**Hand-over after the visit to the gift brand**

They sell to museum and design shops and want a retro toy robot for the desk: a figure in the manner of a 1950s tin robot, posed by hand, with lit eyes and a beating heart on its chest. It doesn't walk. They expect 30,000 a year.

They box the goods on their own packing line, and the tray is already tooled. That sets several limits:

- Standing with its arms down, it must fit 220 mm high, 150 mm wide and 60 mm deep.
- It weighs no more than 250 g with its batteries.
- It arrives assembled. Lying on its back on a flat surface must not switch it on.

What it has to do:

- The head turns at least 50° each way and the waist 25°. The arms lift at least 130° forward and spread to at least 50° from vertical. The hands turn too.
- It stands, and it sits upright on a shelf.
- Every pose holds, also with a 10 g accessory hung from one hand.
- The finish is gloss black. The eyes glow blue, which is the brand's colour.
- It runs 20 hours with all lights on, from batteries that any shop sells. Only a tool opens the battery compartment.

It is sold as a toy for indoor use, so it must survive:

- 0.45 N m on anything that turns, at the end of its travel
- a 90 N pull on anything that stands out
- a 110 N squeeze on the head from the sides
- 25 N across a hand or a foot with the limb at the end of its travel

For the designer: we are a general toy and housewares maker. We have presses, machining, sheet work, plastics moulding, printing, painting and assembly. Our regular suppliers cover castings, rubber, wire goods, extrusions, electronics, turned parts and packaging.

---

## What the loads ask for

A 25 N push at a hand, about 62 mm from the shoulder, makes 1.5 N m. At a sole, 58 mm below the hip, it makes 1.45 N m. Both are over three times the 0.45 N m torque test, so the push sizes the shoulder and hip. The pushed hand also twists the waist. With the arm spread to 60° the hand is 90 mm from the middle, which makes about 2.3 N m.

Holding a pose asks far less. A 14 g arm with its centre at 30 mm and 10 g at 60 mm need 0.010 N m. The hips have the hardest task: about 160 g of trunk, centred 52 mm above them, needs 0.04 N m from each when it is held level.

## Main choices

| Question | Chosen | Alternative | Why it loses |
|---|---|---|---|
| Shell | ABS, 2 mm | Zinc, 1 mm | About three times the shell mass, against a 250 g limit |
| Body | Front and rear shells | One tub with a lid | Shoulder shafts would have to snap in from outside, and the 90 N pull would hang on the snap |
| Friction | Squeezed O-rings | Tight plastic fits | Mouldings scatter by about 0.1 mm, so a 0.1 mm interference can vanish or double |
| Cells | Three AAA | Three AA | They stack 43.5 mm high in 47.4 mm, which leaves no room for the 5.8 mm switch board |
| | | Coin cells | About 220 mAh at 43 mA lasts 5 hours |

Two cells give 3 V, too little for blue LEDs without a converter. Three give 4.5 V. They lie crosswise in a bay 48.6 mm wide, inside a torso with 58.4 mm between its walls.

## Ten joints that stay where they are put

Each joint squeezes one or two greased nitrile rings along its axis. At the hip, an estimated 74 N × 0.22 friction × 5.5 mm mean radius gives 0.09 N m. The other slip torques are estimates too.

| Joint | Range | Ring, bore × cord, squeezed to | Slips at about |
|---|---|---|---|
| Neck | ±60° | 13 × 1.5, 1.3 mm | 0.04 N m |
| Waist | ±30° | 16 × 1.5, 1.25 mm | 0.09 N m |
| Shoulder swing | −45° to 150° | 9 × 1.5, 1.15 mm | 0.06 N m |
| Shoulder spread | 20° to 60° | two 5 × 2, 1.5 mm | 0.06 N m |
| Wrist | ±90° | 9.5 × 1.5, 1.2 mm | 0.025 N m |
| Hip | −20° to 100° | 9 × 2, 1.5 mm | 0.09 N m |

Neck, waist and swing shafts lie in the torso's seam, with flanges larger than their bores, so closing the shells traps them. Ramps in the seam squeeze the rings on the way in.

The hips work differently. The pelvis closes over slack rings, then a screw from outside draws each post outward until it bottoms in the leg, which squeezes the ring.

## Shoulder, hip and waist, where the push lands

An acetal peg carries the swing. Its stop lug takes 1.5 N m at 7.4 mm, which is 203 N, or 27 MPa on the contact face. With the arm at full spread the hand is 70 mm from the peg's bearing in the torso's wall, and a push bends the peg's journal, 7.5 mm bored to about 4 mm, with 1,740 N mm / 38 mm³ = 46 MPa. An acetal link on a 2.5 mm steel pin carries the spread. Its H section, 7 × 6.4 mm, has a modulus of 35 mm³ front to back, so 25 N × 57 mm gives 41 MPa. Acetal yields near 65 MPa.

The hip post runs in a web near the pelvis's middle and in its side wall. A sideways push at the sole bends it hardest at the root of the hexagon that enters the leg: 1,450 N mm / 43 mm³ = 34 MPa.

At the waist, 2.3 N m at 10.7 mm puts about 215 N on the stop. The pelvis's flange is 4 mm thick, so 7.3 mm² carry it at about 30 MPa; a 2 mm flange would see 59 MPa, above ABS's yield. The torso's stop is a box 6 mm wide with a web at mid-height, and web and top shear at 15 MPa. Clear of the flange they spread into two shelves 14 mm wide, which reach the chest's front 8 mm away: 215 N × 8 mm / 78 mm³ = 22 MPa. All its walls are 1.2 mm, so that the gloss doesn't sink.

## Closing the limbs

Legs, head, torso and pelvis are screwed. A 6.4 mm screw tube doesn't fit beside the 6.4 mm link in an upper arm 12.4 mm deep inside, so arms and pods are ultrasonically welded. The 0.35 mm energy director melts into a groove until the lands beside it meet, so the running fits keep their size.

## Materials and processes

At 30,000 a year, moulds suit nearly everything that shows.

| Pieces | Material and process | What it asks of the shape |
|---|---|---|
| Shells, limbs, feet, collar, caps, ears, door, goggle frame, bezel | ABS, injection moulded | Draft, even walls (1.6 mm in the arms), cored stops so that the gloss doesn't sink |
| Eye cup, light box | White ABS, injection moulded | Cores that shut off at the light openings |
| Eye lenses, chest window | PC, injection moulded | Polished faces, gates on hidden rims |
| Antenna | TPU, injection moulded | A flange held in the head's seam |
| Neck post, shoulder pegs, arm links, hip posts | Acetal, injection moulded | Hollow or cored sections |
| Chest mask, diffuser | PET film; laser-cut, die-cut | Flat outlines, 0.25 mm thick |
| Face studs | C10C steel, cold-headed, nickel-plated | A hollow tail to roll over |
| Battery contacts | Brass C260, stamped, plated | Tags that bend over |
| Contact springs | Spring steel, coiled, plated | |
| Three boards | FR4, assembled | |

The antenna stands 20.7 mm above the head, so it is soft and bends. Bought parts are screws, nuts, rings, pins, the door's insert and retaining washer, switches, plugs and sockets, grommet and cells.

## Light and leads

The heart has its own cell in the light box, so it beats without lighting its neighbours. With all lights on, the figure draws 43 mA, or 0.19 W.

The limbs carry no wires. Two leads reach the eyes through the hollow neck post, where a grommet grips them. Three leads join the rear shell to the main board through a plug. An 80 mm loop lets the two shells lie open side by side.

The slide switch and wake button sit on the back between two guards. The guards stand 0.4 mm higher than the knob and 1.1 mm higher than the button.

## Assembly and service

1. Stake the bezel over window, mask and diffuser; add light box and main board.
2. Build the head on its neck post, then the arms round their links and claws.
3. Close the pelvis on the hip posts; add the legs, hip screws and bonded caps.
4. Lay head, arms and hips in the front torso, and connect the eye leads.
5. Fit contacts and switch board in the rear shell, connect its plug and close four screws.
6. Fit cells and door.

The door's screw stays captive. Head and torso open with a screwdriver. Welded arms and the hip screws under bonded caps don't, which I accept for a toy.

## Check against the brief

| Target | Verdict |
|---|---|
| 30,000 a year | The processes suit it; cavities, cycle times and assembly hours are still to be worked out |
| 220 × 150 × 60 mm | Met: 200 × 134 × about 54 mm, arms hanging |
| Arrives assembled | Met: step 6 leaves nothing loose |
| 250 g | Met by estimate: 210 g; weigh the first set |
| Ranges of movement | Met: head 60° for 50°, waist 30° for 25°, arms 150° for 130° and 60° for 50°; hands turn 90° |
| Poses hold with 10 g | To be tested; the hips are worst: held level with the arms raised and the accessory on, each needs about 0.053 of its 0.09 N m |
| Stands and sits | To be tested; seated, the centre of mass is only about 5 mm ahead of the hip discs, and arms swung back with the accessory take 4.6 mm of that; if it tips, the hip stop must let the trunk lean further forward |
| Gloss black, blue eyes | Met: gloss black mouldings, blue lenses; the exact shade is to be asked of the brand |
| 20 hours | To be tested: it takes 860 mAh, and the eyes dim as the cells fade; if too soon, the LEDs must draw less |
| Compartment needs a tool | Met: an M2 screw holds the door |
| Stays off on its back | Met on a flat surface: the guards keep it 0.4 mm off the knob and 1.1 mm off the button |
| 0.45 N m | To be tested; the wrist stop is worst at about 35 MPa, close to ABS's yield; if it gives, its 1.2 mm must grow |
| 90 N pull, 110 N squeeze | To be tested, above all at welds, ears and antenna |
| 25 N across hand or foot | To be tested; at full spread a push on the hand puts about 30 MPa on the waist stop, below ABS's yield |

Three weak spots remain. An adult's full force can bend a shoulder peg, at about 35 N on the claw, and an arm link, at about 40 N. The neck, waist and wrist rings, squeezed by 0.2 to 0.3 mm, have little to spare for moulding scatter. A hanging claw clears the hip cap by less than a millimetre. Tolerance sums must settle the last two before moulds are cut.

design.py (build123d, millimetres) builds the pieces and their assembly, and ends with product, the parts list, where each made piece names the folder of its shop programs. Its other words: bodies: what moves as one, the first standing still; joins: how the copies of a body hold; joints: a tree, each at 0 in the pose drawn; holds_by: the pair that keeps a setting, or hand, or load; stops: copies that meet at the end of a range; cables: drawn only; order: each copy with the way it comes from, and how far; show: about six seconds of the product at work; yearly: how many are made in a year; spec: the ratings, loads, sizes and flows of such a product; turn: leaves its place by turning; aside: pushed off its place meanwhile; drives: what moves each axis; tools: tool points with their payload. Part 1 of 3:

FILE: design.py
"""Retro companion toy robot: a hand-posed desk figure with lit eyes and a beating heart."""

import math
from functools import cache

from build123d import *


# Head, torso, pelvis, pods and claws are drawn as seen from the front: X to the right, Y up, Z (depth) toward the viewer.
# Limbs are drawn for the robot's left side, +X. Outlines are lists of corners (x, y, radius).

# ---- Axes
HEIGHT = 200
EYE_Z, CHEST_Z, SHOULDER_Z, HIP_Z = 156, 100, 112, 58
SHOULDER_X, LEG_X = 40.3, 26.5
ARM_SPREAD, ELBOW_BEND, TOE_OUT = 20, 20, 4
ELBOW_DROP, FOREARM = 28, 15.8
NECK_RANGE, WAIST_RANGE, WRIST_RANGE = 60, 30, 90  # each way
SWING_RANGE, HIP_RANGE = (-45, 150), (-20, 100)  # with its hips at their stop the figure sits upright on discs and heels
SPREAD_RANGE = (ARM_SPREAD, 60)  # a hanging arm rests on its stop, with the claw just clear of the hip cap

# ---- Mouldings and fastenings
WALL, THIN_WALL, RIB, STOP_WALL, STOP_W = 2, 1.6, 1.1, 1.2, 4.6  # stops are cored, so that the gloss faces don't sink
STOP_TORQUE, PULL = 0.45, 90  # N m on every stop and N on what stands out, as in the abuse tests for toys
LIMB_PUSH, SQUEEZE = 25, 110  # N across a claw or sole with the limb on its stop, and N on an ear from outside
DRAFT, RIB_DRAFT, LEAD_IN = 1, 0.6, 0.3
SLIP, EASE, RUN, WELDED_RUN = 0.05, 0.1, 0.15, 0.2  # play a side: keys and lips, drop-in seats, journals, journals across a weld
LIP_T, LIP_H = 1, 2
LINE_W, FINE_LINE_W, SEAM_W, SEAM_DEPTH = 0.8, 0.5, 0.5, 0.3  # panel lines and seams
SCREW_D, PILOT_D, PILOT_DRAFT, CLEAR_D, BOSS_D = 2, 1.7, 0.75, 2.2, 4  # thread-forming screws for plastics
WELL_D, WELL_TUBE_D, WELL_FLOOR = 4.2, 6.4, 2
NUT_AF, NUT_H = 4, 1.6  # ISO 4032 M2
DOWEL_D, DOWEL_H, DOWEL_POST_D, DOWEL_SOCKET_D = 1.8, 2.2, 2.6, 3.8  # moulded pins that locate welded halves
DIRECTOR, FLASH_TRAP_W = (0.5, 0.35), 0.6  # the energy director of an ultrasonic weld (base, height), and the groove that takes its melt
KEY_CUT = 0.6  # off one corner of each hexagon, so that it fits one way only

# ---- Friction rings (bore, cord, room along the axis)
RING_GRADE = "NBR 70 Shore A, silicone-greased"
NECK_RING, WAIST_RING = (13, 1.5, 1.3), (16, 1.5, 1.25)  # they press 27 and 45 N, and slip at about 0.04 and 0.09 N m
SWING_RING, SPREAD_RING = (9, 1.5, 1.15), (5, 2, 1.5)  # 47 N each; 0.06 N m each
WRIST_RING, HIP_RING = (9.5, 1.5, 1.2), (9, 2, 1.5)  # 20 and 74 N; 0.025 and 0.09 N m
NECK_JOURNAL_D, WAIST_JOURNAL_D, SWING_JOURNAL_D, WRIST_JOURNAL_D = 11, 14, 7.5, 8
RING_STRETCH, RAMP_L = 0.2, 1.5  # a ring grips its spigot; the ramp on a seam's edge squeezes it as the shells close

# ---- Head (origin between the eyes)
HEAD_FLOOR, HEAD_TOP, HEAD_HALF = -18.8, 23.3, 29
HEAD_SEAM = [(24.2, HEAD_FLOOR, 2), (HEAD_HALF, -13, 9), (HEAD_HALF, 7.4, 7), (14.4, 21.9, 3), (4.5, HEAD_TOP, 50)]
HEAD_FACE = [(18.5, -16.8, 5), (26.3, -9, 9), (26.3, 5, 9), (16.5, 14.6, 8), (5.5, 15.4, 100)]
HEAD_BACK = [(17.5, -15.5, 5), (24, -9, 9), (24, 5, 9), (12.5, 15.3, 6), (4, 16.3, 50)]
FACE_SWEEP = [(0, 0), (6, 0.02), (11, 0.12), (15, 0.4), (18.3, 0.76), (20.2, 1)]  # depth, share of the way from seam to face
BACK_SWEEP = [(0, 0), (7, 0.02), (13, 0.11), (17.5, 0.36), (20.3, 0.7), (21.5, 1)]
HEAD_LINES = [(16, 22), (-16.9, -17.8)]  # up the middle: from y, to y
HOOD = [(0, -17, 100), (27.8, -14.8, 13.5), (27.8, 15, 14), (0, 16.4, 150)]
HOOD_ROOT, HOOD_FRONT, HOOD_RIM, GOGGLE_SEAT = 4, 23, 1.9, 20
FACE_INSIDE = FACE_SWEEP[-1][0] - WALL
GOGGLE = [(0, -14.3, 100), (25.4, -12.7, 12.2), (25.4, 13.1, 12.6)]
GOGGLE_T, EYE_X, SOCKET_D, EYE_RING_D, EYE_RING_RISE = 3.2, 12.5, 21, 24.2, 1
LENS_D, LENS_SKIRT, LENS_RISE, LENS_WALL = 19, 1.8, 2.7, 1.4
LENS_FLANGE_D, LENS_FLANGE_T, LIGHT_HOLE_D = 21.2, 1.1, 17
STUD_Y, STUD_HEAD_D, STUD_HEAD_H, STUD_DISH_D, STUD_DISH = 9.7, 3, 1.3, 4.3, 1.3
STUD_D, STUD_BORE, STUD_BORE_DEPTH, STUD_ROLL, STUD_BOSS_H = 1.9, 1.3, 0.6, (3, 0.3), 1.2  # a semi-tubular rivet
STUD_GRIP = GOGGLE_SEAT + GOGGLE_T - STUD_DISH - FACE_INSIDE + STUD_BOSS_H
EAR_Y, EAR_D, EAR_TIP_D, EAR_TIP, EAR_BUTTON_D, EAR_BUTTON = -0.5, 20.2, 17.6, 35.3, 8, 36.6
EAR_ROOT, EAR_LUG_T, EAR_LUG_R, EAR_LUG_W, EAR_BACKING = 24, 2.2, 11.5, 8, 7.5  # backing: its depth from the seam
ANTENNA_BALL_D, ANTENNA_STEM_D, ANTENNA_FOOT_D, ANTENNA_FOOT_H = 6.5, 3.4, 6.4, 2
ANTENNA_FLANGE_D, ANTENNA_FLANGE_T = 9, 2
HEAD_SCREWS, HEAD_JOINT = [(0, 15.2), (18.4, -11.5), (-18.4, -11.5)], 7
CUP_DEPTH, CUP_RIM_D, CUP_BASE_D, CUP_WALL, CUP_WEB = 8.5, 19.6, 8.4, 1.2, (12, 14.4)
BOARD_T, BOARD_R, EYE_BOARD = 1, 1, (36, 14)
EYE_SCREWS, EYE_PADS = [(0, 3.9), (0, -3.9)], [(6, -4.8), (-6, -4.8)]
EYE_BOARD_FACE = FACE_INSIDE - CUP_DEPTH

# ---- Neck (heights from the floor)
DRUM_D, DRUM_BOTTOM, DRUM_TOP = 38.4, 128.6, 137.1
COLLAR_D, COLLAR_BOTTOM, COLLAR_TOP = 47.8, 129.6, 133.1
NECK_BORE, NECK_THRUST_D, NECK_SEAT_D, NECK_KEY_AF, PLATE_T = 7.8, 17.6, 18, 13.2, 1.3
NECK_FLANGE_D, NECK_FLANGE_T = 21, 2.4
GROMMET_D, GROMMET_L, GROMMET_FLANGE, LEAD_D, SUPPLY_LEAD_D = 8.9, 3, (10.5, 1), 0.9, 1.1

# ---- Torso (origin behind the middle of the chest window)
TORSO_HALF, TORSO_FLOOR, TORSO_ROOF = 31.2, -23.1, 28.3
TORSO_SEAM = [(TORSO_HALF, TORSO_FLOOR, 4.5), (TORSO_HALF, 27.7, 2.8), (20, TORSO_ROOF, 100)]
TORSO_FACE = [(26.2, -18.6, 2), (26.2, 19.7, 2), (16, 20, 100)]
TORSO_BACK = [(29.4, -21.4, 3), (29.4, 26.2, 2), (18, 26.7, 100)]
CHEST_BREAK, CHEST_FRONT, BACK_BREAK, BACK_REAR = 12.5, 22.3, 20, 23
CHEST_VENTS = [(0.4, 3.4, 24.8), (0.4, 3.2, 23.5), (0.4, 2.2, 21.9)]  # from x, to x, y; mirrored
CHEST_LINES = [(16.6, 19), (-18.2, -16.6), (-22, -19.4)]  # up the middle: from y, to y
TORSO_SCREWS = [(s * x, y, *z) for s in (1, -1) for x, y, *z in ((20.5, 23.4, 0, 15.4), (25.6, -17.5, 6, 19.6))]  # x, y, joint, pilot's end
SHOULDER_Y = SHOULDER_Z - CHEST_Z
BEZEL_W, BEZEL_H, BEZEL_R, BEZEL_SEAT, BEZEL_T, BEZEL_GAP = 46.8, 32.2, 3.2, 20.3, 3.4, 0.4
WINDOW_W, WINDOW_H, WINDOW_R = 36, 22, 1.5
PANE_LAP, PANE_T, FILM_T, MASK_TAB = 1.3, 1.2, 0.25, (-6, 4, 1.2)  # tab: x, width, height; it keys the mask in the bezel
CHEST_INSIDE = BEZEL_SEAT - WALL
STAKES = [(15, 14.2), (11, -14.2), (-15, 14.2), (-15, -14.2)]  # one is offset, so that the bezel fits one way only
STAKE_D, STAKE_HEAD_D, STAKE_HEAD_H = 1.8, 3.2, 0.9
HEART_AT, HEART = (9.5, 0.7), [(0, -6.9, 0.3), (8.4, 2.5, 3.5), (3.6, 8.3, 3.5), (0, 4.7, 0.2)]
PULSE, PULSE_W = [(-11.2, -8.4), (-8.6, -8.4), (-7.4, -6), (-3.7, -2), (-1.6, -4.8), (-0.5, 0.4), (1.2, -2), (3.6, -1)], 0.7
STATUS_AT, STATUS_PITCH, STATUS_SIZE, STATUS_COUNT = (-3.7, 6.6), 2.8, (1.9, 2.6), 4
LIGHT_DEPTH, LIGHT_WALL, LIGHT_SPLIT = 8, 1.1, (2, 2.8)
MAIN_BOARD = [(25, -14, BOARD_R), (25, 2.2, BOARD_R), (24.2, 3.2, BOARD_R), (24.2, 14, BOARD_R)]  # narrower between the shoulders' stops
MAIN_SCREWS = [(22.2, 0), (-22.2, -3)]  # unequal, so that light box and board fit one way only
MAIN_BOARD_FACE = CHEST_INSIDE - LIGHT_DEPTH
SUPPLY_SOCKET_AT, EYE_SOCKET_AT = (21.3, -8.4), (-21.3, 8.4)
PH_PITCH, PH_W, PH_H, PH_MATED, PH_GRIP = 2, 4.5, 6, 8, 0.04  # JST PH, top entry, friction lock

# ---- Battery bay for three IEC LR03 cells, door and switches
CELL_D, CELL_L, CELL_PITCH = 10.3, 44.3, 10.7
BAY_Y, BAY_H, BAY_FLOOR, BAY_WALL = 3, 32.2, -10.5, 1.3
CELL_DEPTH = BAY_FLOOR - 5.3
CONTACT_T, CONTACT_W, CONTACT_H, CONTACT_SLOT, CONTACT_LAP = 0.4, 9.4, 10.2, 0.6, 1.6
PIP_D, PIP_H = 1.8, 0.6  # reaches a plus pole past the slot's lips, or centres a spring
TAG_W, TAG_L, TAG_HOLE_D = 3.2, 3.6, 1.5
SPRING_D, SPRING_WIRE, SPRING_COILS, SPRING_FREE, SPRING_FITTED = 4, 0.35, 2.5, 5.6, 2.9
BAY_HALF = (CELL_L + SPRING_FITTED + PIP_H) / 2 + CONTACT_T
BRIDGES, ENDS = ([(s, BAY_Y + s * rise) for s in (1, -1)] for rise in (-CELL_PITCH / 2, CELL_PITCH))  # side, height
DOOR_W, DOOR_H, DOOR_R, DOOR_T, DOOR_GAP = 50.2, 34, 2.8, 1.8, 0.15
DOOR_SCREW_Y, DOOR_EAR_W, INSERT_SEAT, INSERT, RETAINER = 22.8, 5.4, -19.2, (3, 3), (4, 0.5)
DOOR_TAB_X, DOOR_TAB_W, DOOR_TAB_L, DOOR_TAB_T = 17.6, 4, 1.5, 1.2
SWITCH_Y, SWITCH_BOARD, SWITCH_BOARD_FACE, SWITCH_SCREW_X = -17.65, (42, 5.8), -15.9, 13
SLIDE_X, SLIDE_BODY, SLIDE_KNOB, SLIDE_TRAVEL, SLIDE_LEGS = -4.8, (8.6, 4.3, 4.7), (2, 4), 2, (8.2, 1.5)  # legs: pitch, hole
BUTTON_X, BUTTON_BODY, BUTTON_D, BUTTON_H, BUTTON_TRAVEL = 5.6, (4.5, 4.5, 3), 2.5, 8, 0.25
SWITCH_BOARD_T, GUARD_X, GUARD = 1.6, 10.2, (1.4, 5, 2)  # two guards (width, length, height) stand higher than knob and button
SWITCH_PADS = {"cell+": (19.7, 0), "cell-": (-19.7, 1.3), "ground": (-19.7, -1.3), "wake": (-17.2, -1.3), "plus": (-17.2, 1.3)}
COMB_AT, COMB_TOOTH = (-14, -8), (1.2, 2.6, 3)  # anchors the three supply leads behind the bay; tooth: width, length, height
COMB_PITCH = COMB_TOOTH[0] + SUPPLY_LEAD_D

# ---- Pelvis (origin on the hip axis)
PELVIS_FLOOR, WAIST_BOTTOM, WAIST_TOP = -8.1, 14.2, 18.7
PELVIS_FRONT = [(10.3, -12, 0), (11, 3, 14), (13.2, 8.6, 10), (18.8, 15.6, 0)]
PELVIS_SIDE = [(11.5, PELVIS_FLOOR + 0.2, 7), (15, 6, 14), (13.4, 14, 1), (11, 14.8, 0)]  # depth, y, radius
WAIST_W, WAIST_FACE_W, WAIST_BREAK, WAIST_FRONT = 44.2, 31, 7.5, 12.5
PELVIS_BADGE = [(6.6, 4.9, 1.6), (10.5, 10, 1.2), (9.2, 11.6, 1.2), (5.2, 11.6, 0.8), (4.4, 10.1, 0.8)]
PELVIS_PLATE, PELVIS_SLOT = [(5.1, 6.1, 0.9), (7, 8.9, 0.6)], (7.2, 5.2)  # slot: height, width
PELVIS_ARCH, PELVIS_LINES = [(-4.3, 12.2), (0, 13), (4.3, 12.2)], [(-5, 4), (15.4, 17.8)]  # lines up the middle: from y, to y
PELVIS_BEAD = (9.9, -6.9, 2.1, 6)  # x, y, diameter, depth
PELVIS_HAUNCH = [(12.6, 8.9, 0), (17, 8.9, 0.5), (17, 15, 0), (12.6, 15, 0)]  # fills the corner over the hub
PELVIS_INSIDE, PELVIS_SEAT = 8.9, 10.8
HIP_WEB_X, HIP_WEB_TOP, HIP_STRUT_X = 1.5, 9, 5.5  # the inner bearing of a hip post, and the rib under its stop
PELVIS_SCREWS, PELVIS_JOINT = [(6.2, 11.6), (-6.2, 11.6)], 2
WAIST_FLANGE_D, WAIST_FLANGE_T, WAIST_THRUST_D = 24, 4, 19
WAIST_STOP_W, WAIST_SHELF_W = 6, 14  # a push on a spread hand lands on this stop, so shelves brace it
HIP_BARREL_D, HIP_BARREL_END, HIP_JOURNAL_D, HIP_JOURNAL_END, HIP_BORES = 12.4, 0.7, 9, 13.5, (7.6, 4.2)
HIP_KEY_AF, HIP_KEY_END, HIP_LUG_R, HIP_LUG_FROM = 7.4, 23, 8, 2.9
HIP_LUG, HIP_LUG_TURN = 180 - (HIP_RANGE[1] - HIP_RANGE[0]), sum(HIP_RANGE) / 2  # degrees wide, and forward of upright as the figure stands

# ---- Shoulder pod (origin on the spread pin), arm and claw
POD_R, POD_FACE, POD_HUB_D, POD_HUB = 12.4, -7.6, 21.4, -8.8
POD_BUTTON_D, POD_BUTTON, POD_PAD = 6, 13, (-4.7, 1.5, 2.5, 13)  # pad: from x, to x, half depth, top
POD_LINE_X, POD_BAND_X, CAP_D, CAP_SEAT_D, CAP_SEAT, CAP_H = -1.8, 1.1, 6.8, 8.4, 10.6, 2.3
PEG_LUG_R, PEG_LUG, PEG_FLANGE_T, PEG_THRUST_D, PEG_THRUST_T, PEG_BORE = 8.5, 90, 3.4, 17.6, 1.1, 3.8  # lug: radius, degrees wide
PEG_KEY, PEG_KEY_RISE, PEG_PLATE_T, PEG_PLATE_LAP = (9, 14), 0.7, 1.2, 1.4  # the key lies above the axis, and fits one way only
SWING_STOP_CORES = [[(0.5, -1.2, 0), (-2.7, -1.2, 0.5), (0.5, -5, 0)], [(-3.3, -2.3, 0.5), (-3.3, -7.1, 0.5), (0.7, -7.1, 0)]]
POD_INSIDE, POD_BOSS_D, POD_DOWELS = -6.2, 8, [(5.3, 5.3), (-1.8, 7.3)]
PIN_D, PIN_L = 2.5, 18
LINK_W, LINK_T, LINK_EYE_D, LINK_EAR_W, LINK_EARS, BULKHEAD = 7, 6.4, 8.8, 9.4, (15.4, 20), 1.8
LINK_RAIL, LINK_WEB = 2.5, 2.4  # the stem is an H in section
LINK_SLOT_PLAY = 0.6  # a side: a push across the arm goes into the pin and its bosses, and doesn't prise the pod's weld open
ARM_CUP_R = 13.2
ARM_ROWS = [(11, 0, 7.6, 8.7, 8), (17, 0, 7.9, 8.3, 8), (23, 2, 8.1, 7.7, 7.9), (28, 10, 8.3, 7.7, 7.9)]  # drop, tilt, outer, inner, half depth
ARM_DOWELS, WELD_FACE = [(0, -25.5), (-2.1, -33.7)], 1.5  # width of the face that is welded
CROOK = [(-8.1, -24, 0), (-13, -24, 0), (-13, -28.6, 0), (-8.3, -30.2, 0)]
ELBOW_GUARD = [(7, -22.5, 0), (10, -32, 1), (10, -34, 0.6), (7, -34, 0)]
RING_D, RING_FROM, RING_TO = 19, 5.6, 9
CUFF_D, CUFF_END_D, CUFF_END, WRIST_D = 16.6, 18, 14.7, 15
WRIST_STUD_AT, WRIST_STUD_D, WRIST_STUD_SEAT_D = 13.4, 2.6, 4.4
CUFF_BORE, WRIST_HEAD_D, WRIST_HEAD_T, WRIST_BORE = 13.6, 12.6, 1.8, 4
WRIST_LUG, WRIST_LUG_T = 90, 1.6  # degrees wide, thickness
WRIST_TOP = WALL + WRIST_RING[2] + WRIST_HEAD_T + WRIST_LUG_T
CLAW_T, CLAW_EDGE, CLAW_WALL = 10, 1.8, 2.2
# Claw outline, upright, from the middle of the wrist: outer finger, wrist, inner finger, palm
CLAW_WRIST = 7
CLAW = [(0.6, -21.3, 2.6), (10.3, -17.6, 8), (12.5, -7.6, 8), (CLAW_WRIST, CLAW_WRIST * math.tan(math.radians(ARM_SPREAD)), 2.2),
        (-CLAW_WRIST, -CLAW_WRIST * math.tan(math.radians(ARM_SPREAD)), 2.2), (-12.5, -7.4, 6), (-11.2, -14.8, 8), (-8.6, -18.6, 2.6),
        (-2.6, -18, 2.5), (-5.4, -10.6, 3), (-3.2, -7.6, 2), (1, -7.8, 2), (3.6, -12.4, 3), (0.6, -15.8, 2.3)]
CLAW_PALM, KNUCKLE = [(2.8, -6.4, 0.6), (4.2, -2.2, 0.6), (-3.6, -3.4, 0.6), (-2.9, -6.4, 0.6)], (5.8, 10.8, -10.8)  # from x, to x, y
CLAW_CORE = [(2.6, -18.6, 0.7), (8.6, -15.6, 4), (9.6, -7.4, 2), (6.1, -0.7, 1), (-5, -4, 1.5), (-10, -8.4, 2), (-8.4, -15.8, 0.8),
             (-5.6, -16, 0.8), (-7.6, -9.4, 2), (-4, -5.8, 1.5), (2.8, -5.4, 2), (5.8, -10, 3), (5.6, -13.2, 2), (2.7, -16.7, 0.7)]

# ---- Leg (origin on the hip axis, in the seam)
DISC_D, DISC_HALF, LEG_GROOVE = 27, 9, 0.5
HUB_D, HUB_END, HUB_NOSE_D, HUB_NOSE = 17, 13.1, 13, LEG_X - PELVIS_SEAT
CAP_STEP_D, CAP_STEP, HIP_CAP_D, HIP_CAP_H, HIP_BUTTON_D, HIP_BUTTON_H = 23.4, 10.8, 20, 3.7, 11, 1
SHIN_END, CHEEKS = -39.3, {1: 13.9, -1: 12.8}
SHIN = [(10.4, SHIN_END, 2.4), (13.6, -26, 26), (11.2, -15, 6), (13.3, -1.4, 2.4), (-13.3, -1.4, 2.4), (-11.4, -15, 1.5), (-16.4, -27, 20),
        (-10.6, SHIN_END, 2.4)]
SHIN_CHEEK = [(5, -35.6, 2.4), (8.4, -25, 16), (6.6, -16, 4), (5.8, -11.8, 2.2), (-5.8, -11.8, 2.2), (-6.4, -16, 1.5), (-9, -24, 12),
              (-4.8, -35.6, 2.4)]
SHIN_CREASE = [(-12.4, -14.3, 0), (-13, -15.9, 0), (-11, -15.4, 0)]  # along the top of the front plate
SHIN_MARK = (3.4, -25.2, 3.7, 5.1)  # x, height, width, tall
SHIN_SCREW, HIP_SOCKET_D, HIP_FLOOR, CAP_SPIGOT_D, SPIGOT_H = (0, -26), 11.6, 1.5, 16.6, 1

# ---- Foot (origin on the floor under the ankle)
SOLE_T, FOOT_TOP, FOOT_SHIFT = 4, 19.2, 0.4
FOOT_PLAN = [(10, -28, 2.6), (15.9, -22.6, 3.4), (15.9, 16, 4), (11.5, 21, 4)]
FOOT_INSTEP = [(9.4, -15, 2.2), (13, -12, 2.6), (13, 14, 3), (9.8, 17.4, 3)]
FOOT_ROWS = [(14, 0.6), (16.6, 1.7)]  # height, how far the plan has drawn in
ANKLE_SEAT, ANKLE_BEAD = (21.6, 22.4, 1.6), (1, 0.7)  # width, length, radius; bead: width, height
TOE_MARK, FOOT_PANEL = (8.2, 6.4), (-2, 9.8, 14.4, 5)  # height, width; y, height, length, tall
SOLE_SCREWS, ANKLE_PIN = [(0, -19), (0, 12.5)], (-5.5, 2.4, 1.8)  # pin: y, diameter, height


# ======== Sketch and feature helpers

UPRIGHT = Plane((0, 0, 0), x_dir=(-1, 0, 0), z_dir=(0, 1, 0))  # for what stands along Y in a half that draws along Z
INWARD = Plane((0, 0, 0), x_dir=(1, 0, 0), z_dir=(0, 0, -1))  # for a journal that enters a wall from above


def tan(degrees):
    return math.tan(math.radians(degrees))


def polar(r, degrees):
    return r * math.cos(math.radians(degrees)), r * math.sin(math.radians(degrees))


def both(half):
    """The whole outline from the corners of its right half."""
    return [*half, *((-x, y, r) for x, y, r in reversed(half) if x)]


def oblong(w, h, r=0, x=0, y=0):
    return [(x + w / 2, y - h / 2, r), (x + w / 2, y + h / 2, r), (x - w / 2, y + h / 2, r), (x - w / 2, y - h / 2, r)]


def hexagon(across_flats, turn=0, cut=0):
    """With cut, the corner that points along turn is taken off."""
    r = across_flats / math.sqrt(3)
    first = [Vector(r - cut, s * cut * math.sqrt(3)).rotate(Axis.Z, turn) for s in (-1, 1)] if cut else [Vector(polar(r, turn))]
    return [*((p.X, p.Y, 0) for p in first), *((*polar(r, turn + 60 * k), 0) for k in range(1, 6))]


def between(first, last, share):
    return [tuple(a + (b - a) * share for a, b in zip(p, q)) for p, q in zip(first, last)]


def outline(corners, z=0, inset=0):
    """A face at height z through corners (x, y, radius), anticlockwise, drawn in by inset."""
    points, bends = [Vector(x, y, z) for x, y, _ in corners], []
    for k, (point, (_, _, radius)) in enumerate(zip(points, corners)):
        a, b = (point - points[k - 1]).normalized(), (points[(k + 1) % len(points)] - point).normalized()
        turn = math.atan2(a.cross(b).Z, a.dot(b))
        point = point + Vector(-a.Y - b.Y, a.X + b.X) * (inset / (1 + a.dot(b)))
        radius = radius and max(radius - inset * math.copysign(1, turn), min(radius, 0.4))
        run = radius * math.tan(abs(turn) / 2)
        bends.append((point - a * run, point + (b - a).normalized() * radius * (1 / math.cos(turn / 2) - 1), point + b * run))
    edges = []
    for bend, following in zip(bends, bends[1:] + bends[:1]):
        if (bend[2] - bend[0]).length > 1e-6:
            edges.append(Edge.make_three_point_arc(*bend))
        edges.append(Edge.make_line(bend[2], following[0]))
    return Face(Wire(edges))


def circle(d, x=0, y=0):
    return Face(Wire.make_circle(d / 2, Plane((x, y, 0))))


def stroke(points, width):
    """A round-ended line through points."""
    with BuildSketch() as line:
        for a, b in zip(points, points[1:]):
            SlotCenterPoint(((a[0] + b[0]) / 2, (a[1] + b[1]) / 2), b, width)
    return line.face()


def notch(angle, rib_w, root_r, turn=0):
    """What a stop rib sweeps in a flange that turns through angle; its middle points along turn."""
    reach = 3 * root_r
    with BuildSketch() as swept:
        Polygon((0, 0), *(polar(reach, turn + angle * (k / 4 - 0.5)) for k in range(5)), align=None)
        for end in (1, -1) if rib_w else ():
            Rectangle(reach, rib_w, rotation=turn + end * angle / 2, align=(Align.MIN, Align.CENTER))
        Circle(root_r, mode=Mode.SUBTRACT)
    return swept.face()


def prism(sketch, z0, z1, on=Plane.XY):
    return on * Solid.extrude(Pos(0, 0, z0) * sketch, (0, 0, z1 - z0))


def rod(d, z0, z1, on=Plane.XY):
    return prism(circle(d), z0, z1, on)


def post(d, tip, root, on=Plane.XY, draft=DRAFT):
    """A boss, or the core of a well: d at its tip, drafted out toward its root."""
    plane = Plane((0, 0, tip), x_dir=(1, 0, 0), z_dir=(0, 0, root - tip))
    return on * Solid.make_cone(d / 2, d / 2 + abs(root - tip) * tan(draft), abs(root - tip), plane)


def rib(corners, tip, root, on=Plane.XY, draft=RIB_DRAFT):
    """A rib or block, or the core of a pocket: that outline at its tip, drafted out toward its root."""
    base = outline(corners, root, -abs(root - tip) * tan(draft))
    with BuildPart() as block:
        extrude(base, abs(tip - root), dir=(0, 0, tip - root), taper=draft) if tip > root else extrude(-base, root - tip, taper=draft)
    return on * block.solid()


def cored_rib(corners, cores, tip, root):
    """A stout stop that meets the shell with thin walls only."""
    with BuildPart() as block:
        add(rib(corners, tip, root))
        for core in cores:
            extrude(outline(core, tip), root - tip, taper=RIB_DRAFT, mode=Mode.SUBTRACT)
    return block.part


def plate(sketch, z0, z1, on=Plane.XY):
    """A flange that is parted through its axis: both faces are drafted along the plane's Y."""
    reach = 20
    lean = reach * tan(RIB_DRAFT)
    draw = outline([(-reach, z0 + lean, 0), (0, z0, 0), (reach, z0 + lean, 0), (reach, z1 - lean, 0), (0, z1, 0), (-reach, z1 - lean, 0)])
    return on * (prism(sketch, z0 - 1, z1 + 1) & prism(draw, -reach, reach, Plane.YZ))


def turned(profile, axis=Axis.Z, mode=Mode.ADD, on=Plane.XY):
    """Revolves a profile of corners (radius, height) or (radius, height, fillet) about an axis of the plane."""
    along = on.from_local_coords(axis.direction) - on.origin
    across = on.y_dir if axis == Axis.X else on.x_dir
    section = Plane(on.origin, x_dir=across, z_dir=across.cross(along)) * outline([(*p, 0)[:3] for p in profile])
    return revolve(section, Axis(on.origin, along), mode=mode)


def disc(d, z0, z1, on=Plane.XY, less=None):
    """A round flange that is parted through its axis, with a lead-in on both rims; less is its notch."""
    r, edge = d / 2, LEAD_IN + EASE
    with BuildPart() as flange:
        turned([(0, z0 - EASE), (r - edge, z0 - EASE), (r, z0 + LEAD_IN), (r, z1 - LEAD_IN), (r - edge, z1 + EASE), (0, z1 + EASE)])
        add(plate(circle(d + 1) - less if less else circle(d + 1), z0, z1), mode=Mode.INTERSECT)
    return on * flange.solid()


def journal(d, ring, on=Plane.XY, root=LEAD_IN):
    """Grows from root below z = 0, passes a wall from there, and ends in the spigot that holds the friction ring."""
    bore, _, room = ring
    r, spigot, step = d / 2, (bore + RING_STRETCH) / 2, WALL + RUN
    with BuildPart() as shaft:
        turned([(0, -root), (r + LEAD_IN, -root), (r + LEAD_IN, 0), (r, LEAD_IN), (r, step - LEAD_IN), (r + LEAD_IN, step),
                (spigot, step + SLIP), (spigot, WALL + room + LEAD_IN), (0, WALL + room + LEAD_IN)])
    return on * shaft.solid()


def journal_seat(d, ring, on=Plane.XY):
    """Its seat in two shells that close along the plane's Y. Bore and seam lead the ring in on ramps that are deeper than its squeeze."""
    bore, cord, room = ring
    r, drop, reach = d / 2, cord - room + RUN, ring_radius(ring) + LEAD_IN
    with BuildPart() as seat:
        turned([(0, -LEAD_IN), (r + 2 * LEAD_IN, -LEAD_IN), (r, LEAD_IN), (r, WALL - drop), ((bore + cord) / 2, WALL + RUN),
                ((bore + cord) / 2, WALL + 2 * LEAD_IN), (0, WALL + 2 * LEAD_IN)])
        ramps = outline([(0, WALL - drop - SLIP, 0), (1.5 * RAMP_L, WALL + drop / 2, 0), (-1.5 * RAMP_L, WALL + drop / 2, 0)])
        add(prism(ramps, -reach, reach, Plane.YZ))
    return on * seat.solid()


def ring_radius(ring):
    """How far a ring on its spigot reaches from the axis."""
    return (ring[0] + RING_STRETCH) / 2 + ring[1]


def faceted(rows, on=Plane.XY, mode=Mode.ADD):
    """Lofts straight through rows (corners, z, inset, blend); each crease is rounded over blend to either side."""
    def mix(a, b, share):
        return between(a[0], b[0], share), a[1] + (b[1] - a[1]) * share, a[2] + (b[2] - a[2]) * share

    def toward(a, b, length):
        return mix(a, b, length / math.hypot(b[1] - a[1], abs(b[2] - a[2]) + max(math.dist(p[:2], q[:2]) for p, q in zip(a[0], b[0])) / 2))

    runs, last = [], rows[0][:3]
    for before, row, after in zip(rows, rows[1:], rows[2:] + [None]):
        blend = row[3] if len(row) > 3 else 0
        start = toward(row, before, blend) if blend else row[:3]
        runs.append([last, start])
        last = start
        if blend:
            last = toward(row, after, blend) if after else (row[0], row[1], row[2] + blend)
            runs.append([start, mix(mix(start, last, 0.5), row, 0.5), last])
    skins = [Solid.make_loft([(on * outline(*row)).outer_wire() for row in run], len(run) == 2).faces() for run in runs]
    return add(Solid(Shell([skins[0][-2], *(f for skin in skins for f in skin[:-2]), skins[-1][-1]])).fix(), mode=mode)


def engrave(skin, lines, on=Plane.XY, width=LINE_W):
    """Cuts V-grooves into the skin that a plane faces. A line is two points on that plane, or a wire."""
    def section(curve, share):
        start = on.from_local_coords(curve @ share)
        point, normal = max(skin.find_intersection_points(Axis(start, on.z_dir)), key=lambda hit: hit[0].dot(on.z_dir))
        across = normal.cross(on.from_local_coords(curve @ share + curve % share) - start).normalized()
        return Wire.make_polygon([point - normal * width / 2, point + (normal * 0.2 + across * 0.7) * width,
                                  point + (normal * 0.2 - across * 0.7) * width])

    for line in lines:
        curve = line if isinstance(line, Wire) else Edge.make_line(*line)
        steps = math.ceil(curve.length / 0.4)
        sections = [section(curve, k / steps) for k in range(steps)]
        add(Solid.make_loft([*sections, sections[0] if curve.is_closed else section(curve, 1)]), mode=Mode.SUBTRACT)


def middle_lines(spans):
    return [((0, y0), (0, y1)) for y0, y1 in spans]


def level(shape, at, axis=Axis.Z):
    """The edges of a shape that lie flat at one level along an axis."""
    return [e for e in shape.edges() if all(abs((e @ t).dot(axis.direction) - at) < 1e-3 for t in (0, 0.5, 1))]


def lip(seam, breaks, side):
    """The tongue on a front shell, or the rebate for it in a rear shell; breaks are (x, y, diameter)."""
    play = SLIP * (side < 0)
    high, outer, inner = LIP_H + 2 * play, WALL - LIP_T - play, WALL + 10 * play
    with BuildPart() as band:
        loft([outline(both(seam), 0, outer), outline(both(seam), -high, outer + high * tan(DRAFT))], ruled=True)
        loft([outline(both(seam), 0, inner), outline(both(seam), -high, inner - high * tan(DRAFT))], ruled=True, mode=Mode.SUBTRACT)
        add([Pos(x, y) * rod(d - 8 * play, -high, 0) for x, y, d in breaks], mode=Mode.SUBTRACT)
    return add(band.part, mode=Mode.ADD if side > 0 else Mode.SUBTRACT)


def screw_well(joint, mouth, on=Plane.XY, floor=WELL_FLOOR):
    """The well that sinks a screw's head to just short of the joint face, with its clearance hole."""
    way = math.copysign(1, mouth - joint)
    return post(WELL_D, joint + way * floor, mouth, on) + rod(CLEAR_D, joint - way * 2, joint + way * (floor + 1), on)


def pilot(mouth, bottom, on=Plane.XY):
    """The pilot of a thread-forming screw, with its lead-in."""
    way = math.copysign(1, bottom - mouth)
    with BuildPart() as hole:
        turned([(0, mouth), (PILOT_D / 2 + 0.25, mouth), (PILOT_D / 2, mouth + way * 0.3),
                (PILOT_D / 2 - abs(bottom - mouth) * tan(PILOT_DRAFT), bottom), (0, bottom)][::int(way)], on=on)
    return hole.part


def dowel_post(side, root, on=Plane.XY):
    return post(DOWEL_POST_D if side > 0 else DOWEL_SOCKET_D, 0, root, on)


def dowel(side, depth, on=Plane.XY):
    """The pin on one welded half (side 1), or its socket in the other; the half lies on the plane's +Z."""
    with BuildPart() as pin:
        if side > 0:
            turned([(0, -DOWEL_H), (DOWEL_D / 2 - 0.3, -DOWEL_H), (DOWEL_D / 2, 0.4 - DOWEL_H), (DOWEL_D / 2, 0.5), (0, 0.5)], on=on)
        else:
            add(post(DOWEL_D + SLIP - 2 * (depth - DOWEL_H) * tan(DRAFT), depth, -1, on))
    return pin.part


def weld_seam(side, paths, inward):
    """Along the seam of a half that lies toward inward. Side 1 is moulded with an energy director, which the weld melts into the flash trap of
    side -1 until the lands on both sides of it meet. It is drawn as moulded, so its tip stands in the trap's floor by what melts."""
    base, high = DIRECTOR
    half, deep = FLASH_TRAP_W / 2, base * high / 2 / FLASH_TRAP_W
    ridge = [(base / 2, 0), (0, high), (-base / 2, 0)] if side > 0 else [(half, deep), (-half, deep)]
    profile = [(ridge[-1][0], -LEAD_IN), (ridge[0][0], -LEAD_IN), *ridge]
    for path in paths:
        up = Vector(inward) * -side
        start = Plane(path @ 0, x_dir=up.cross(path % 0), z_dir=path % 0)
        sweep(start * outline([(x, y, 0) for x, y in profile]), path, mode=Mode.ADD if side > 0 else Mode.SUBTRACT)


# ======== Outer bodies; with inset, the room inside them

@cache
def head_body(side, inset=0):
    end, sweep = (HEAD_FACE, FACE_SWEEP) if side > 0 else (HEAD_BACK, BACK_SWEEP)
    deep = sweep[-1][0]
    with BuildPart() as body:
        loft([outline(both(between(HEAD_SEAM, end, share)), side * depth * (1 - inset / deep), depth * tan(1.5 * DRAFT) + inset * (1 - share / 3))
              for depth, share in sweep])
    return body.part


@cache
def torso_body(side, inset=0):
    end, crease, deep = (TORSO_FACE, CHEST_BREAK, CHEST_FRONT) if side > 0 else (TORSO_BACK, BACK_BREAK, BACK_REAR)
    crease, deep, soft = crease - inset / 3, deep - inset, 0 if inset else 1
    with BuildPart() as body:
        faceted([(both(TORSO_SEAM), 0, inset), (both(TORSO_SEAM), side * crease, inset + crease * tan(DRAFT), 1.4 * soft),
                 (both(end), side * deep, inset / 2, soft)])
    return body.part


def pelvis_flank(inset=0):
    """The pelvis seen from the side, as a bar along X."""
    top = WAIST_TOP + inset if inset else PELVIS_SIDE[-1][1]
    side = [*PELVIS_SIDE[:2], (WAIST_FRONT, WAIST_BOTTOM, 0), (WAIST_FRONT, top, 0)] if inset else PELVIS_SIDE
    return prism(outline([(-5, PELVIS_FLOOR - 5 * tan(DRAFT), 0), *side, (-5, top, 0)], 0, inset), -30, 30, Plane.ZY)


@cache
def pelvis_body():
    """The front half with the waist block; the rear half is its mirror image."""
    with BuildPart() as body:
        extrude(outline(both(PELVIS_FRONT)), 20, taper=DRAFT)
        add(pelvis_flank(), mode=Mode.INTERSECT)
        waist = [(oblong(w, WAIST_TOP - WAIST_BOTTOM, 0.8, 0, (WAIST_TOP + WAIST_BOTTOM) / 2), depth, depth * tan(DRAFT), blend)
                 for w, depth, blend in ((WAIST_W, 0, 0), (WAIST_W, WAIST_BREAK, 1), (WAIST_FACE_W, WAIST_FRONT, 0))]
        faceted(waist)
    return body.part


@cache
def pod_body(inset=0):
    """The half of the shoulder pod on +Z."""
    r, end = POD_R - inset, POD_INSIDE if inset else POD_HUB
    with BuildPart() as body:
        with BuildSketch():
            with BuildLine():
                if inset:
                    FilletPolyline((end - 0.1, 0), (end - 0.1, r), (0, r), radius=2)
                else:
                    Polyline((end - 0.1, 0), (end - 0.1, POD_HUB_D / 2), (POD_FACE - 0.2, POD_HUB_D / 2))
                    FilletPolyline((POD_FACE - 0.2, POD_HUB_D / 2), (POD_FACE + 0.1, r), (0, r), radius=1)
                RadiusArc((0, r), (r, 0), r)
                Line((r, 0), (end - 0.1, 0))
            make_face()
        revolve(axis=Axis.X, revolution_arc=180)
        add(plate(outline(oblong(30, 30)), end, POD_R + 2, Plane.YZ), mode=Mode.INTERSECT)
    return body.part


FOREARM_AT = Pos(0, 0, -ELBOW_DROP) * Rot(-ELBOW_BEND, 0, 0)  # the forearm runs down this place's Z axis


def arm_section(place, wide, deep):
    """Half an ellipse on the +X side of the arm's seam."""
    arc = Edge.make_ellipse(wide, deep, start_angle=-90, end_angle=90)
    return place * Face(Wire([arc, Edge.make_line(arc @ 1, arc @ 0)]))


def arm_rows(side):
    return [(Pos(0, -0.3 * (drop == ELBOW_DROP), -drop) * Rot(-tilt, 0, 0), outer if side > 0 else inner, deep)
            for drop, tilt, outer, inner, deep in ARM_ROWS]


@cache
def arm_body(side, inset=0):
    """The outer (1) or inner (-1) half of the arm, drawn on +X and hanging from the spread pin."""
    rows = [*arm_rows(side), (FOREARM_AT * Pos(0, 0, -RING_FROM - 1.2), CUFF_D / 2, 7.9)]
    ring, wrist = RING_D / 2 - inset, WRIST_D / 2 - inset
    with BuildPart() as cuff:
        turned([(0, -FOREARM - 0.2), (wrist - 0.5, -FOREARM - 0.2), (wrist, -CUFF_END - 0.2), (CUFF_END_D / 2 - inset, -CUFF_END, 1),
                (CUFF_D / 2 - inset, -RING_TO - 0.1),
                (ring, -RING_TO + 0.1, 1), (ring - 0.3, -RING_FROM - 0.3, 1.4), (0, -RING_FROM + 0.6)])
        add(Rot(0, 0, 90) * plate(outline(oblong(30, 30)), -FOREARM, 0), mode=Mode.INTERSECT)
        split(bisect_by=Plane.YZ)
    with BuildPart() as body:
        loft([arm_section(place, wide - inset, deep - inset) for place, wide, deep in rows])
        add(FOREARM_AT * cuff.part)
    return body.part


def arm_room_rows(side):
    *upper, (elbow, wide, deep) = arm_rows(side)
    r, wall = CUFF_BORE / 2, WELD_FACE + SEAM_DEPTH
    return [*((place, w - THIN_WALL, d - wall) for place, w, d in upper), (elbow * Pos(0, 0.2), wide - THIN_WALL, deep - wall - 0.2),
            (FOREARM_AT * Pos(0, 0.2, -RING_FROM), r - 0.2, r - 1), (FOREARM_AT * Pos(0, 0, -RING_TO - 1), r, r - 0.2),
            (FOREARM_AT * Pos(0, 0, WALL - FOREARM) * Rot(0, -RIB_DRAFT, 0), r + 0.1, r)]


@cache
def arm_room(side):
    with BuildPart() as room:
        loft([arm_section(*row) for row in arm_room_rows(side)], ruled=True)
        split(bisect_by=Plane.YZ)
    return room.part


@cache
def claw_body():
    """Hangs from the middle of the wrist; the fingers lie in the XY plane."""
    with BuildPart() as body:
        for side in (1, -1):
            faceted([(CLAW, 0, 0), (CLAW, side * (CLAW_T / 2 - CLAW_EDGE), 0.12, 0.8), (CLAW, side * CLAW_T / 2, CLAW_EDGE, 0.4)],
                    Plane(Rot(0, 0, -ARM_SPREAD)))
    return body.part


@cache
def shin_body(side, inset=0):
    """The outer (1) or inner (-1) half of the shin, drawn on +X."""
    with BuildPart() as body:
        if inset:
            faceted([(SHIN, 0, inset), (SHIN, DISC_HALF - 1.2, inset + 0.15), (SHIN_CHEEK, CHEEKS[side] - inset, inset / 2)], Plane.YZ)
        else:
            faceted([(SHIN, 0, LEG_GROOVE * 0.6), (SHIN, LEG_GROOVE, 0), (SHIN, DISC_HALF - 0.3, 0.15, 0.6), (SHIN_CHEEK, CHEEKS[side], 0, 0.9)],
                    Plane.YZ)
    return body.part


@cache
def foot_body(inset=0):
    soft = 0 if inset else 1
    shoulders = [(both(FOOT_PLAN), z - inset * k / 2.6, draw + inset * (1 - k / 8), soft) for k, (z, draw) in enumerate(FOOT_ROWS, 1)]
    top = (both(FOOT_INSTEP), HIP_Z + SHIN_END - inset, inset / 2) if inset else (both(FOOT_INSTEP), FOOT_TOP, 0, 0.6)
    with BuildPart() as body:
        faceted([(both(FOOT_PLAN), SOLE_T, inset), *shoulders, top])
    return body.part


# ======== Head

HEAD_BREAKS = [(HEAD_HALF - 1, EAR_Y, EAR_D + 5), (1 - HEAD_HALF, EAR_Y, EAR_D + 5), (0, HEAD_TOP - 1, 9), (0, HEAD_FLOOR + 1, 17)]


def head_openings():
    """Seats in the seam for the ears, the antenna and the neck post's hexagon."""
    ears = [Pos(0, EAR_Y) * rod(EAR_D + 2 * EASE, s * (EAR_ROOT - SLIP), s * (HEAD_HALF + 1), Plane.YZ) for s in (1, -1)]
    return [*ears, rod(ANTENNA_STEM_D + 2 * EASE, HEAD_TOP - 3, HEAD_TOP + 1, UPRIGHT),
            prism(outline(hexagon(NECK_JOURNAL_D + 2 * SLIP, 180, KEY_CUT)), HEAD_FLOOR - 1, HEAD_FLOOR + 3, UPRIGHT)]


def ear_ribs(side):
    """A plate backs each ear's rim and lug. Three ribs tie it to the side wall; the middle one stands in the lug's fork."""
    root, flank, back = side * 22, (EAR_LUG_W + RIB) / 2 + 2 * EASE, EAR_ROOT - EASE - STOP_WALL / 2
    plates = [rib(oblong(STOP_WALL, 2 * flank + 2, 0, s * back, EAR_Y), side * EAR_BACKING, root) for s in (1, -1)]
    return plates + [rib(oblong(5, RIB, 0, s * (back + 2.5), EAR_Y + y), side * math.sqrt((EAR_D / 2 + 0.3) ** 2 - max(abs(y) - RIB / 2, 0) ** 2), root)
                     for s in (1, -1) for y in (-flank, 0, flank)]


def make_head_front():
    studs = [(0, STUD_Y), (0, -STUD_Y)]
    with BuildPart() as hood:
        extrude(outline(both(HOOD), HOOD_ROOT, -0.2), HOOD_FRONT - HOOD_ROOT, taper=DRAFT)
        fillet(level(hood, HOOD_FRONT), 1)
    with BuildPart() as room:
        add(head_body(1, WALL))
        extrude(outline(both(HOOD), HOOD_ROOT, WALL), FACE_INSIDE - HOOD_ROOT, taper=DRAFT)
        add(ear_ribs(1), mode=Mode.SUBTRACT)
        for places, tip in ((HEAD_SCREWS, HEAD_JOINT), (EYE_SCREWS, EYE_BOARD_FACE), (studs, FACE_INSIDE - STUD_BOSS_H)):
            with Locations(*places):
                add(post(BOSS_D, tip, GOGGLE_SEAT), mode=Mode.SUBTRACT)
    with BuildPart() as shell:
        add(head_body(1))
        engrave(head_body(1), middle_lines(HEAD_LINES), width=FINE_LINE_W)
        add(hood.part)
        extrude(outline(both(HOOD), GOGGLE_SEAT, HOOD_RIM), HOOD_FRONT, mode=Mode.SUBTRACT)
        add([room.part, *head_openings()], mode=Mode.SUBTRACT)
        lip(HEAD_SEAM, HEAD_BREAKS, 1)
        with Locations((EYE_X, 0), (-EYE_X, 0)):
            add(rod(LIGHT_HOLE_D, FACE_INSIDE - 0.2, GOGGLE_SEAT + 1), mode=Mode.SUBTRACT)
        with Locations(*studs):
            add(rod(STUD_D + 2 * EASE, HEAD_JOINT + 6, GOGGLE_SEAT + 1), mode=Mode.SUBTRACT)
        with Locations(*HEAD_SCREWS):
            add(pilot(HEAD_JOINT, FACE_INSIDE - 1.5), mode=Mode.SUBTRACT)
        with Locations(*EYE_SCREWS):
            add(pilot(EYE_BOARD_FACE, FACE_INSIDE), mode=Mode.SUBTRACT)
    return shell.part


def make_head_rear():
    rear = -BACK_SWEEP[-1][0] - 1
    with BuildPart() as room:
        add(head_body(-1, WALL))
        add(ear_ribs(-1), mode=Mode.SUBTRACT)
        with Locations(*HEAD_SCREWS):
            add(post(WELL_TUBE_D + 2 * HEAD_JOINT * tan(DRAFT), 1, rear), mode=Mode.SUBTRACT)
    with BuildPart() as shell:
        add(head_body(-1))
        add([room.part, *head_openings()], mode=Mode.SUBTRACT)
        lip(HEAD_SEAM, HEAD_BREAKS, -1)
        with Locations(*HEAD_SCREWS):
            add(post(WELL_TUBE_D, HEAD_JOINT, 0))
            add(screw_well(HEAD_JOINT, rear), mode=Mode.SUBTRACT)
    return shell.part


def make_goggle_frame():
    top, mouth = GOGGLE_T + EYE_RING_RISE, SOCKET_D / 2
    with BuildPart() as frame:
        extrude(outline(both(GOGGLE)), GOGGLE_T, taper=2)
        fillet(level(frame, GOGGLE_T), 1.1)
        for x in (EYE_X, -EYE_X):
            eye = Plane((x, 0, 0))
            turned([(0, 1), (EYE_RING_D / 2 + 0.4, 1), (EYE_RING_D / 2 - 0.4, top, 0.8), (0, top)], on=eye)
            turned([(0, -1), (LENS_FLANGE_D / 2 + EASE, -1), (LENS_FLANGE_D / 2 + EASE, LENS_FLANGE_T), (LENS_D / 2 + EASE, LENS_FLANGE_T),
                    (LENS_D / 2 + EASE, LENS_SKIRT + 0.3),
                    (mouth, top - 0.2), (mouth + 0.4, top + 0.1), (0, top + 0.1)], on=eye, mode=Mode.SUBTRACT)
        for s in (1, -1):
            with BuildSketch(Plane.XY.offset(GOGGLE_T - STUD_DISH)):
                with Locations((0, s * STUD_Y)):
                    Circle(STUD_DISH_D / 2)
                    Polygon((1.4, -s * 1.4), (0, -s * 3.1), (-1.4, -s * 1.4), align=None)
            extrude(amount=STUD_DISH + 1, dir=(0, 0, 1), mode=Mode.SUBTRACT)
        with Locations((0, STUD_Y), (0, -STUD_Y)):
            Hole(STUD_D / 2 + EASE)
    return frame.part

def make_eye_lens():
    r, inner = LENS_D / 2, LENS_D / 2 - LENS_WALL
    top = LENS_SKIRT + LENS_RISE
    with BuildPart() as lens:
        with BuildSketch(Plane.XZ):
            with BuildLine():
                Polyline((inner, LENS_FLANGE_T), (inner, 0), (LENS_FLANGE_D / 2, 0), (LENS_FLANGE_D / 2, LENS_FLANGE_T), (r, LENS_FLANGE_T),
                         (r, LENS_SKIRT))
                TangentArc((0, top), (r, LENS_SKIRT), tangent=(1, 0))
                Line((0, top), (0, top - LENS_WALL))
                TangentArc((0, top - LENS_WALL), (inner, LENS_FLANGE_T), tangent=(1, 0))
            make_face()
        revolve(axis=Axis.Z)
    return lens.part


def stud_tail():
    """The length of the straight tube that is rolled into the rivet's flange."""
    roll_d, roll_t = STUD_ROLL
    return roll_t * (roll_d ** 2 - STUD_BORE ** 2) / (STUD_D ** 2 - STUD_BORE ** 2)


def make_face_stud(rolled=True):
    """Origin under the head. Headed with a hollow tail, which is rolled over inside the head."""
    r, shank, bore, floor = STUD_HEAD_D / 2, STUD_D / 2, STUD_BORE / 2, STUD_BORE_DEPTH - STUD_GRIP
    roll, end = STUD_ROLL[0] / 2, -STUD_GRIP - (STUD_ROLL[1] if rolled else stud_tail())
    tail = [(roll, end), (roll, -STUD_GRIP), (shank, -STUD_GRIP)] if rolled else [(shank, end)]
    with BuildPart() as stud:
        turned([(0, floor), (bore, floor), (bore, end), *tail, (shank, 0), (r, 0), (r, STUD_HEAD_H, STUD_HEAD_H - 0.1), (0, STUD_HEAD_H)])
    return stud.part


def make_eye_cup():
    """Two reflectors on a web that slides over the eye board's bosses."""
    rim, base = CUP_RIM_D / 2, CUP_BASE_D / 2
    with BuildPart() as cup:
        extrude(outline(oblong(*CUP_WEB, 1)), -CUP_WALL)
        for x in (EYE_X, -EYE_X):
            turned([(0, -CUP_DEPTH), (base, -CUP_DEPTH), (rim, -CUP_WALL + 0.2), (rim, 0), (0, 0)], on=Plane((x, 0, 0)))
            turned([(0, -CUP_DEPTH), (base - CUP_WALL - 0.2, -CUP_DEPTH), (rim - CUP_WALL, -0.6), (rim - CUP_WALL, 0), (0, 0)], on=Plane((x, 0, 0)),
                   mode=Mode.SUBTRACT)
        with Locations(*EYE_SCREWS):
            Hole(BOSS_D / 2 + 2 * EASE)
    return cup.part


def make_ear_pod():
    r, tip = EAR_D / 2, EAR_TIP_D / 2
    with BuildPart() as ear:
        turned([(0, EAR_ROOT), (r, EAR_ROOT), (r - 0.06, HEAD_HALF - 0.6), (tip, EAR_TIP, 1.2), (EAR_BUTTON_D / 2, EAR_TIP + 0.2),
                (EAR_BUTTON_D / 2 - 0.2, EAR_BUTTON, 0.7), (0, EAR_BUTTON)])
        with BuildSketch(Plane.XY.offset(EAR_ROOT)):
            Circle(EAR_LUG_R)
            Rectangle(2 * EAR_LUG_R + 1, EAR_LUG_W, mode=Mode.INTERSECT)
            Rectangle(2 * EAR_LUG_R + 1, RIB + 2 * EASE, mode=Mode.SUBTRACT)
        extrude(amount=EAR_LUG_T)
        turned([(0, EAR_ROOT), (r - EAR_LUG_T, EAR_ROOT), (tip - THIN_WALL + 0.3, EAR_TIP - THIN_WALL, 0.8),
                (EAR_BUTTON_D / 2 - 1.2, EAR_TIP - THIN_WALL + 0.2),
                (EAR_BUTTON_D / 2 - 1.6, EAR_BUTTON - THIN_WALL), (0, EAR_BUTTON - THIN_WALL)], mode=Mode.SUBTRACT)
    return ear.part


def make_antenna():
    """Origin on the head's roof."""
    stem, foot, flange = ANTENNA_STEM_D / 2, ANTENNA_FOOT_D / 2, ANTENNA_FLANGE_D / 2
    ball = HEIGHT - EYE_Z - HEAD_TOP - ANTENNA_BALL_D / 2
    under = -WALL - 0.2
    with BuildPart() as antenna:
        turned([(0, under - ANTENNA_FLANGE_T), (flange, under - ANTENNA_FLANGE_T + 0.06, 0.3), (flange, under - 0.1, 0.3), (stem, under), (stem, 0),
                (foot, 0.05),
                (foot, ANTENNA_FOOT_H, 0.5), (stem, ANTENNA_FOOT_H + 0.1), (stem, ball), (0, ball)])
        with Locations((0, 0, ball)):
            Sphere(ANTENNA_BALL_D / 2)
    return antenna.part


# ======== Neck

NECK_Z = CHEST_Z + TORSO_ROOF
NECK_TOP = EYE_Z + HEAD_FLOOR + WALL + 0.2 + PLATE_T


def make_neck_collar():
    """Origin at the drum's lower rim."""
    r, flange, top = DRUM_D / 2, COLLAR_D / 2, DRUM_TOP - DRUM_BOTTOM
    low, high = COLLAR_BOTTOM - DRUM_BOTTOM, COLLAR_TOP - DRUM_BOTTOM
    with BuildPart() as collar:
        turned([(0, top - THIN_WALL), (r - THIN_WALL - 0.15, top - THIN_WALL, 0.8), (r - THIN_WALL, 0), (r - 0.05, 0), (r, low),
                (r + 0.1, high - THIN_WALL - 0.2),
                (flange - THIN_WALL - 0.1, high - THIN_WALL - 0.2), (flange - THIN_WALL, low), (flange, low), (flange - 0.1, high, 0.9), (r, high),
                (r - 0.1, top, 0.8), (0, top)])
        extrude(outline(hexagon(NECK_KEY_AF + 2 * EASE, 0, KEY_CUT)), top, mode=Mode.SUBTRACT)
        line = outline([(0, SEAM_DEPTH - r, 0), (-FINE_LINE_W, -r - SEAM_DEPTH, 0), (FINE_LINE_W, -r - SEAM_DEPTH, 0)])
        add([prism(line, high, top), prism(line, 0, low)], mode=Mode.SUBTRACT)
    return collar.part


def neck_bore(top=20):
    return post(NECK_BORE, -WALL - NECK_RING[2] - NECK_FLANGE_T - 1, top)


def make_neck_post():
    """Origin on the torso's roof; the stop notch faces the front, -Y."""
    room, key = NECK_RING[2], outline(hexagon(NECK_KEY_AF, 0, KEY_CUT))
    seat, floor = DRUM_TOP - THIN_WALL - NECK_Z, EYE_Z + HEAD_FLOOR - NECK_Z
    bottom, top = -WALL - room - NECK_FLANGE_T, NECK_TOP - NECK_Z
    with BuildPart() as neck:
        add([journal(NECK_JOURNAL_D, NECK_RING, INWARD), rod(NECK_JOURNAL_D, 0.5, seat - 0.3)])
        add(disc(NECK_FLANGE_D, bottom, -WALL - room, less=notch(2 * NECK_RANGE, STOP_W, ring_radius(NECK_RING), -90)))
        add([disc(NECK_THRUST_D, 0, PLATE_T), plate(circle(NECK_SEAT_D), seat - PLATE_T, seat)])
        add([plate(key, seat - 0.5, floor - SLIP), plate(key, top - PLATE_T, top)])
        extrude(outline(hexagon(NECK_JOURNAL_D, 0, KEY_CUT), floor - 0.5), top - floor)
        add(neck_bore(), mode=Mode.SUBTRACT)
    return neck.part


# ======== Torso

TORSO_BREAKS = [(0, TORSO_ROOF - 1, NECK_FLANGE_D + 1), (0, TORSO_FLOOR + 1, WAIST_FLANGE_D + 1),
                *((s * (TORSO_HALF - 1), SHOULDER_Y, 2 * PEG_LUG_R) for s in (1, -1)),
                *((x, y, 12) for x, y, *_ in TORSO_SCREWS)]
DOOR_SEAT = DOOR_T - BACK_REAR
DOOR_BOTTOM = BAY_Y - DOOR_H / 2


def torso_bearings():
    """Journal seats in the seam for neck, waist and shoulders."""
    shoulders = [journal_seat(SWING_JOURNAL_D + 2 * RUN, SWING_RING, Plane((s * TORSO_HALF, SHOULDER_Y, 0), x_dir=(0, 1, 0), z_dir=(-s, 0, 0)))
                 for s in (1, -1)]
    return [*shoulders, journal_seat(NECK_JOURNAL_D + 2 * RUN, NECK_RING, Plane.XZ.offset(-TORSO_ROOF)),
            journal_seat(WAIST_JOURNAL_D + 2 * RUN, WAIST_RING, UPRIGHT.offset(TORSO_FLOOR))]


def stop_tip(ring):
    """How near to its axis a stop comes."""
    return ring_radius(ring) + 2 * EASE


def swing_stop():
    """A braced box on the left wall. The peg's lug meets its top when the arm swings back, and its slanted end when the arm is raised."""
    high, end = SWING_RING[2] + PEG_FLANGE_T, SWING_RANGE[1] + PEG_LUG / 2 - 180
    deep = polar(PEG_LUG_R, end)[0] + EASE
    with BuildPart() as stop:
        add(cored_rib(oblong(2 * high, deep - SLIP, 0, 0, -(deep + SLIP) / 2), SWING_STOP_CORES, 1, CHEST_FRONT))
        add([rod(2 * stop_tip(SWING_RING), -10, 10, Plane.YZ), Rot(-end, 0, 0) * prism(outline(oblong(20, 30)), -10, 0)], mode=Mode.SUBTRACT)
    return Pos(TORSO_HALF - WALL, SHOULDER_Y) * stop.part


def waist_stop():
    """A box on the floor with a web at mid-height. Clear of the flange, web and top spread into shelves that carry its load to the front."""
    high = WAIST_RING[2] + WAIST_FLANGE_T
    pitch = high / 2
    slot = pitch - STOP_WALL
    cores = [oblong(WAIST_STOP_W - 2 * STOP_WALL, slot, 0.4, 0, k * pitch + slot / 2) for k in (0, 1)]
    with BuildPart() as stop:
        add(cored_rib(oblong(WAIST_STOP_W, 2 * high), cores, stop_tip(WAIST_RING), CHEST_FRONT))
        add([rib(oblong(WAIST_SHELF_W, STOP_WALL, 0, 0, k * pitch - STOP_WALL / 2), WAIST_FLANGE_D / 2 + 2 * EASE, CHEST_FRONT) for k in (1, 2)])
    return Pos(0, TORSO_FLOOR + WALL) * stop.part
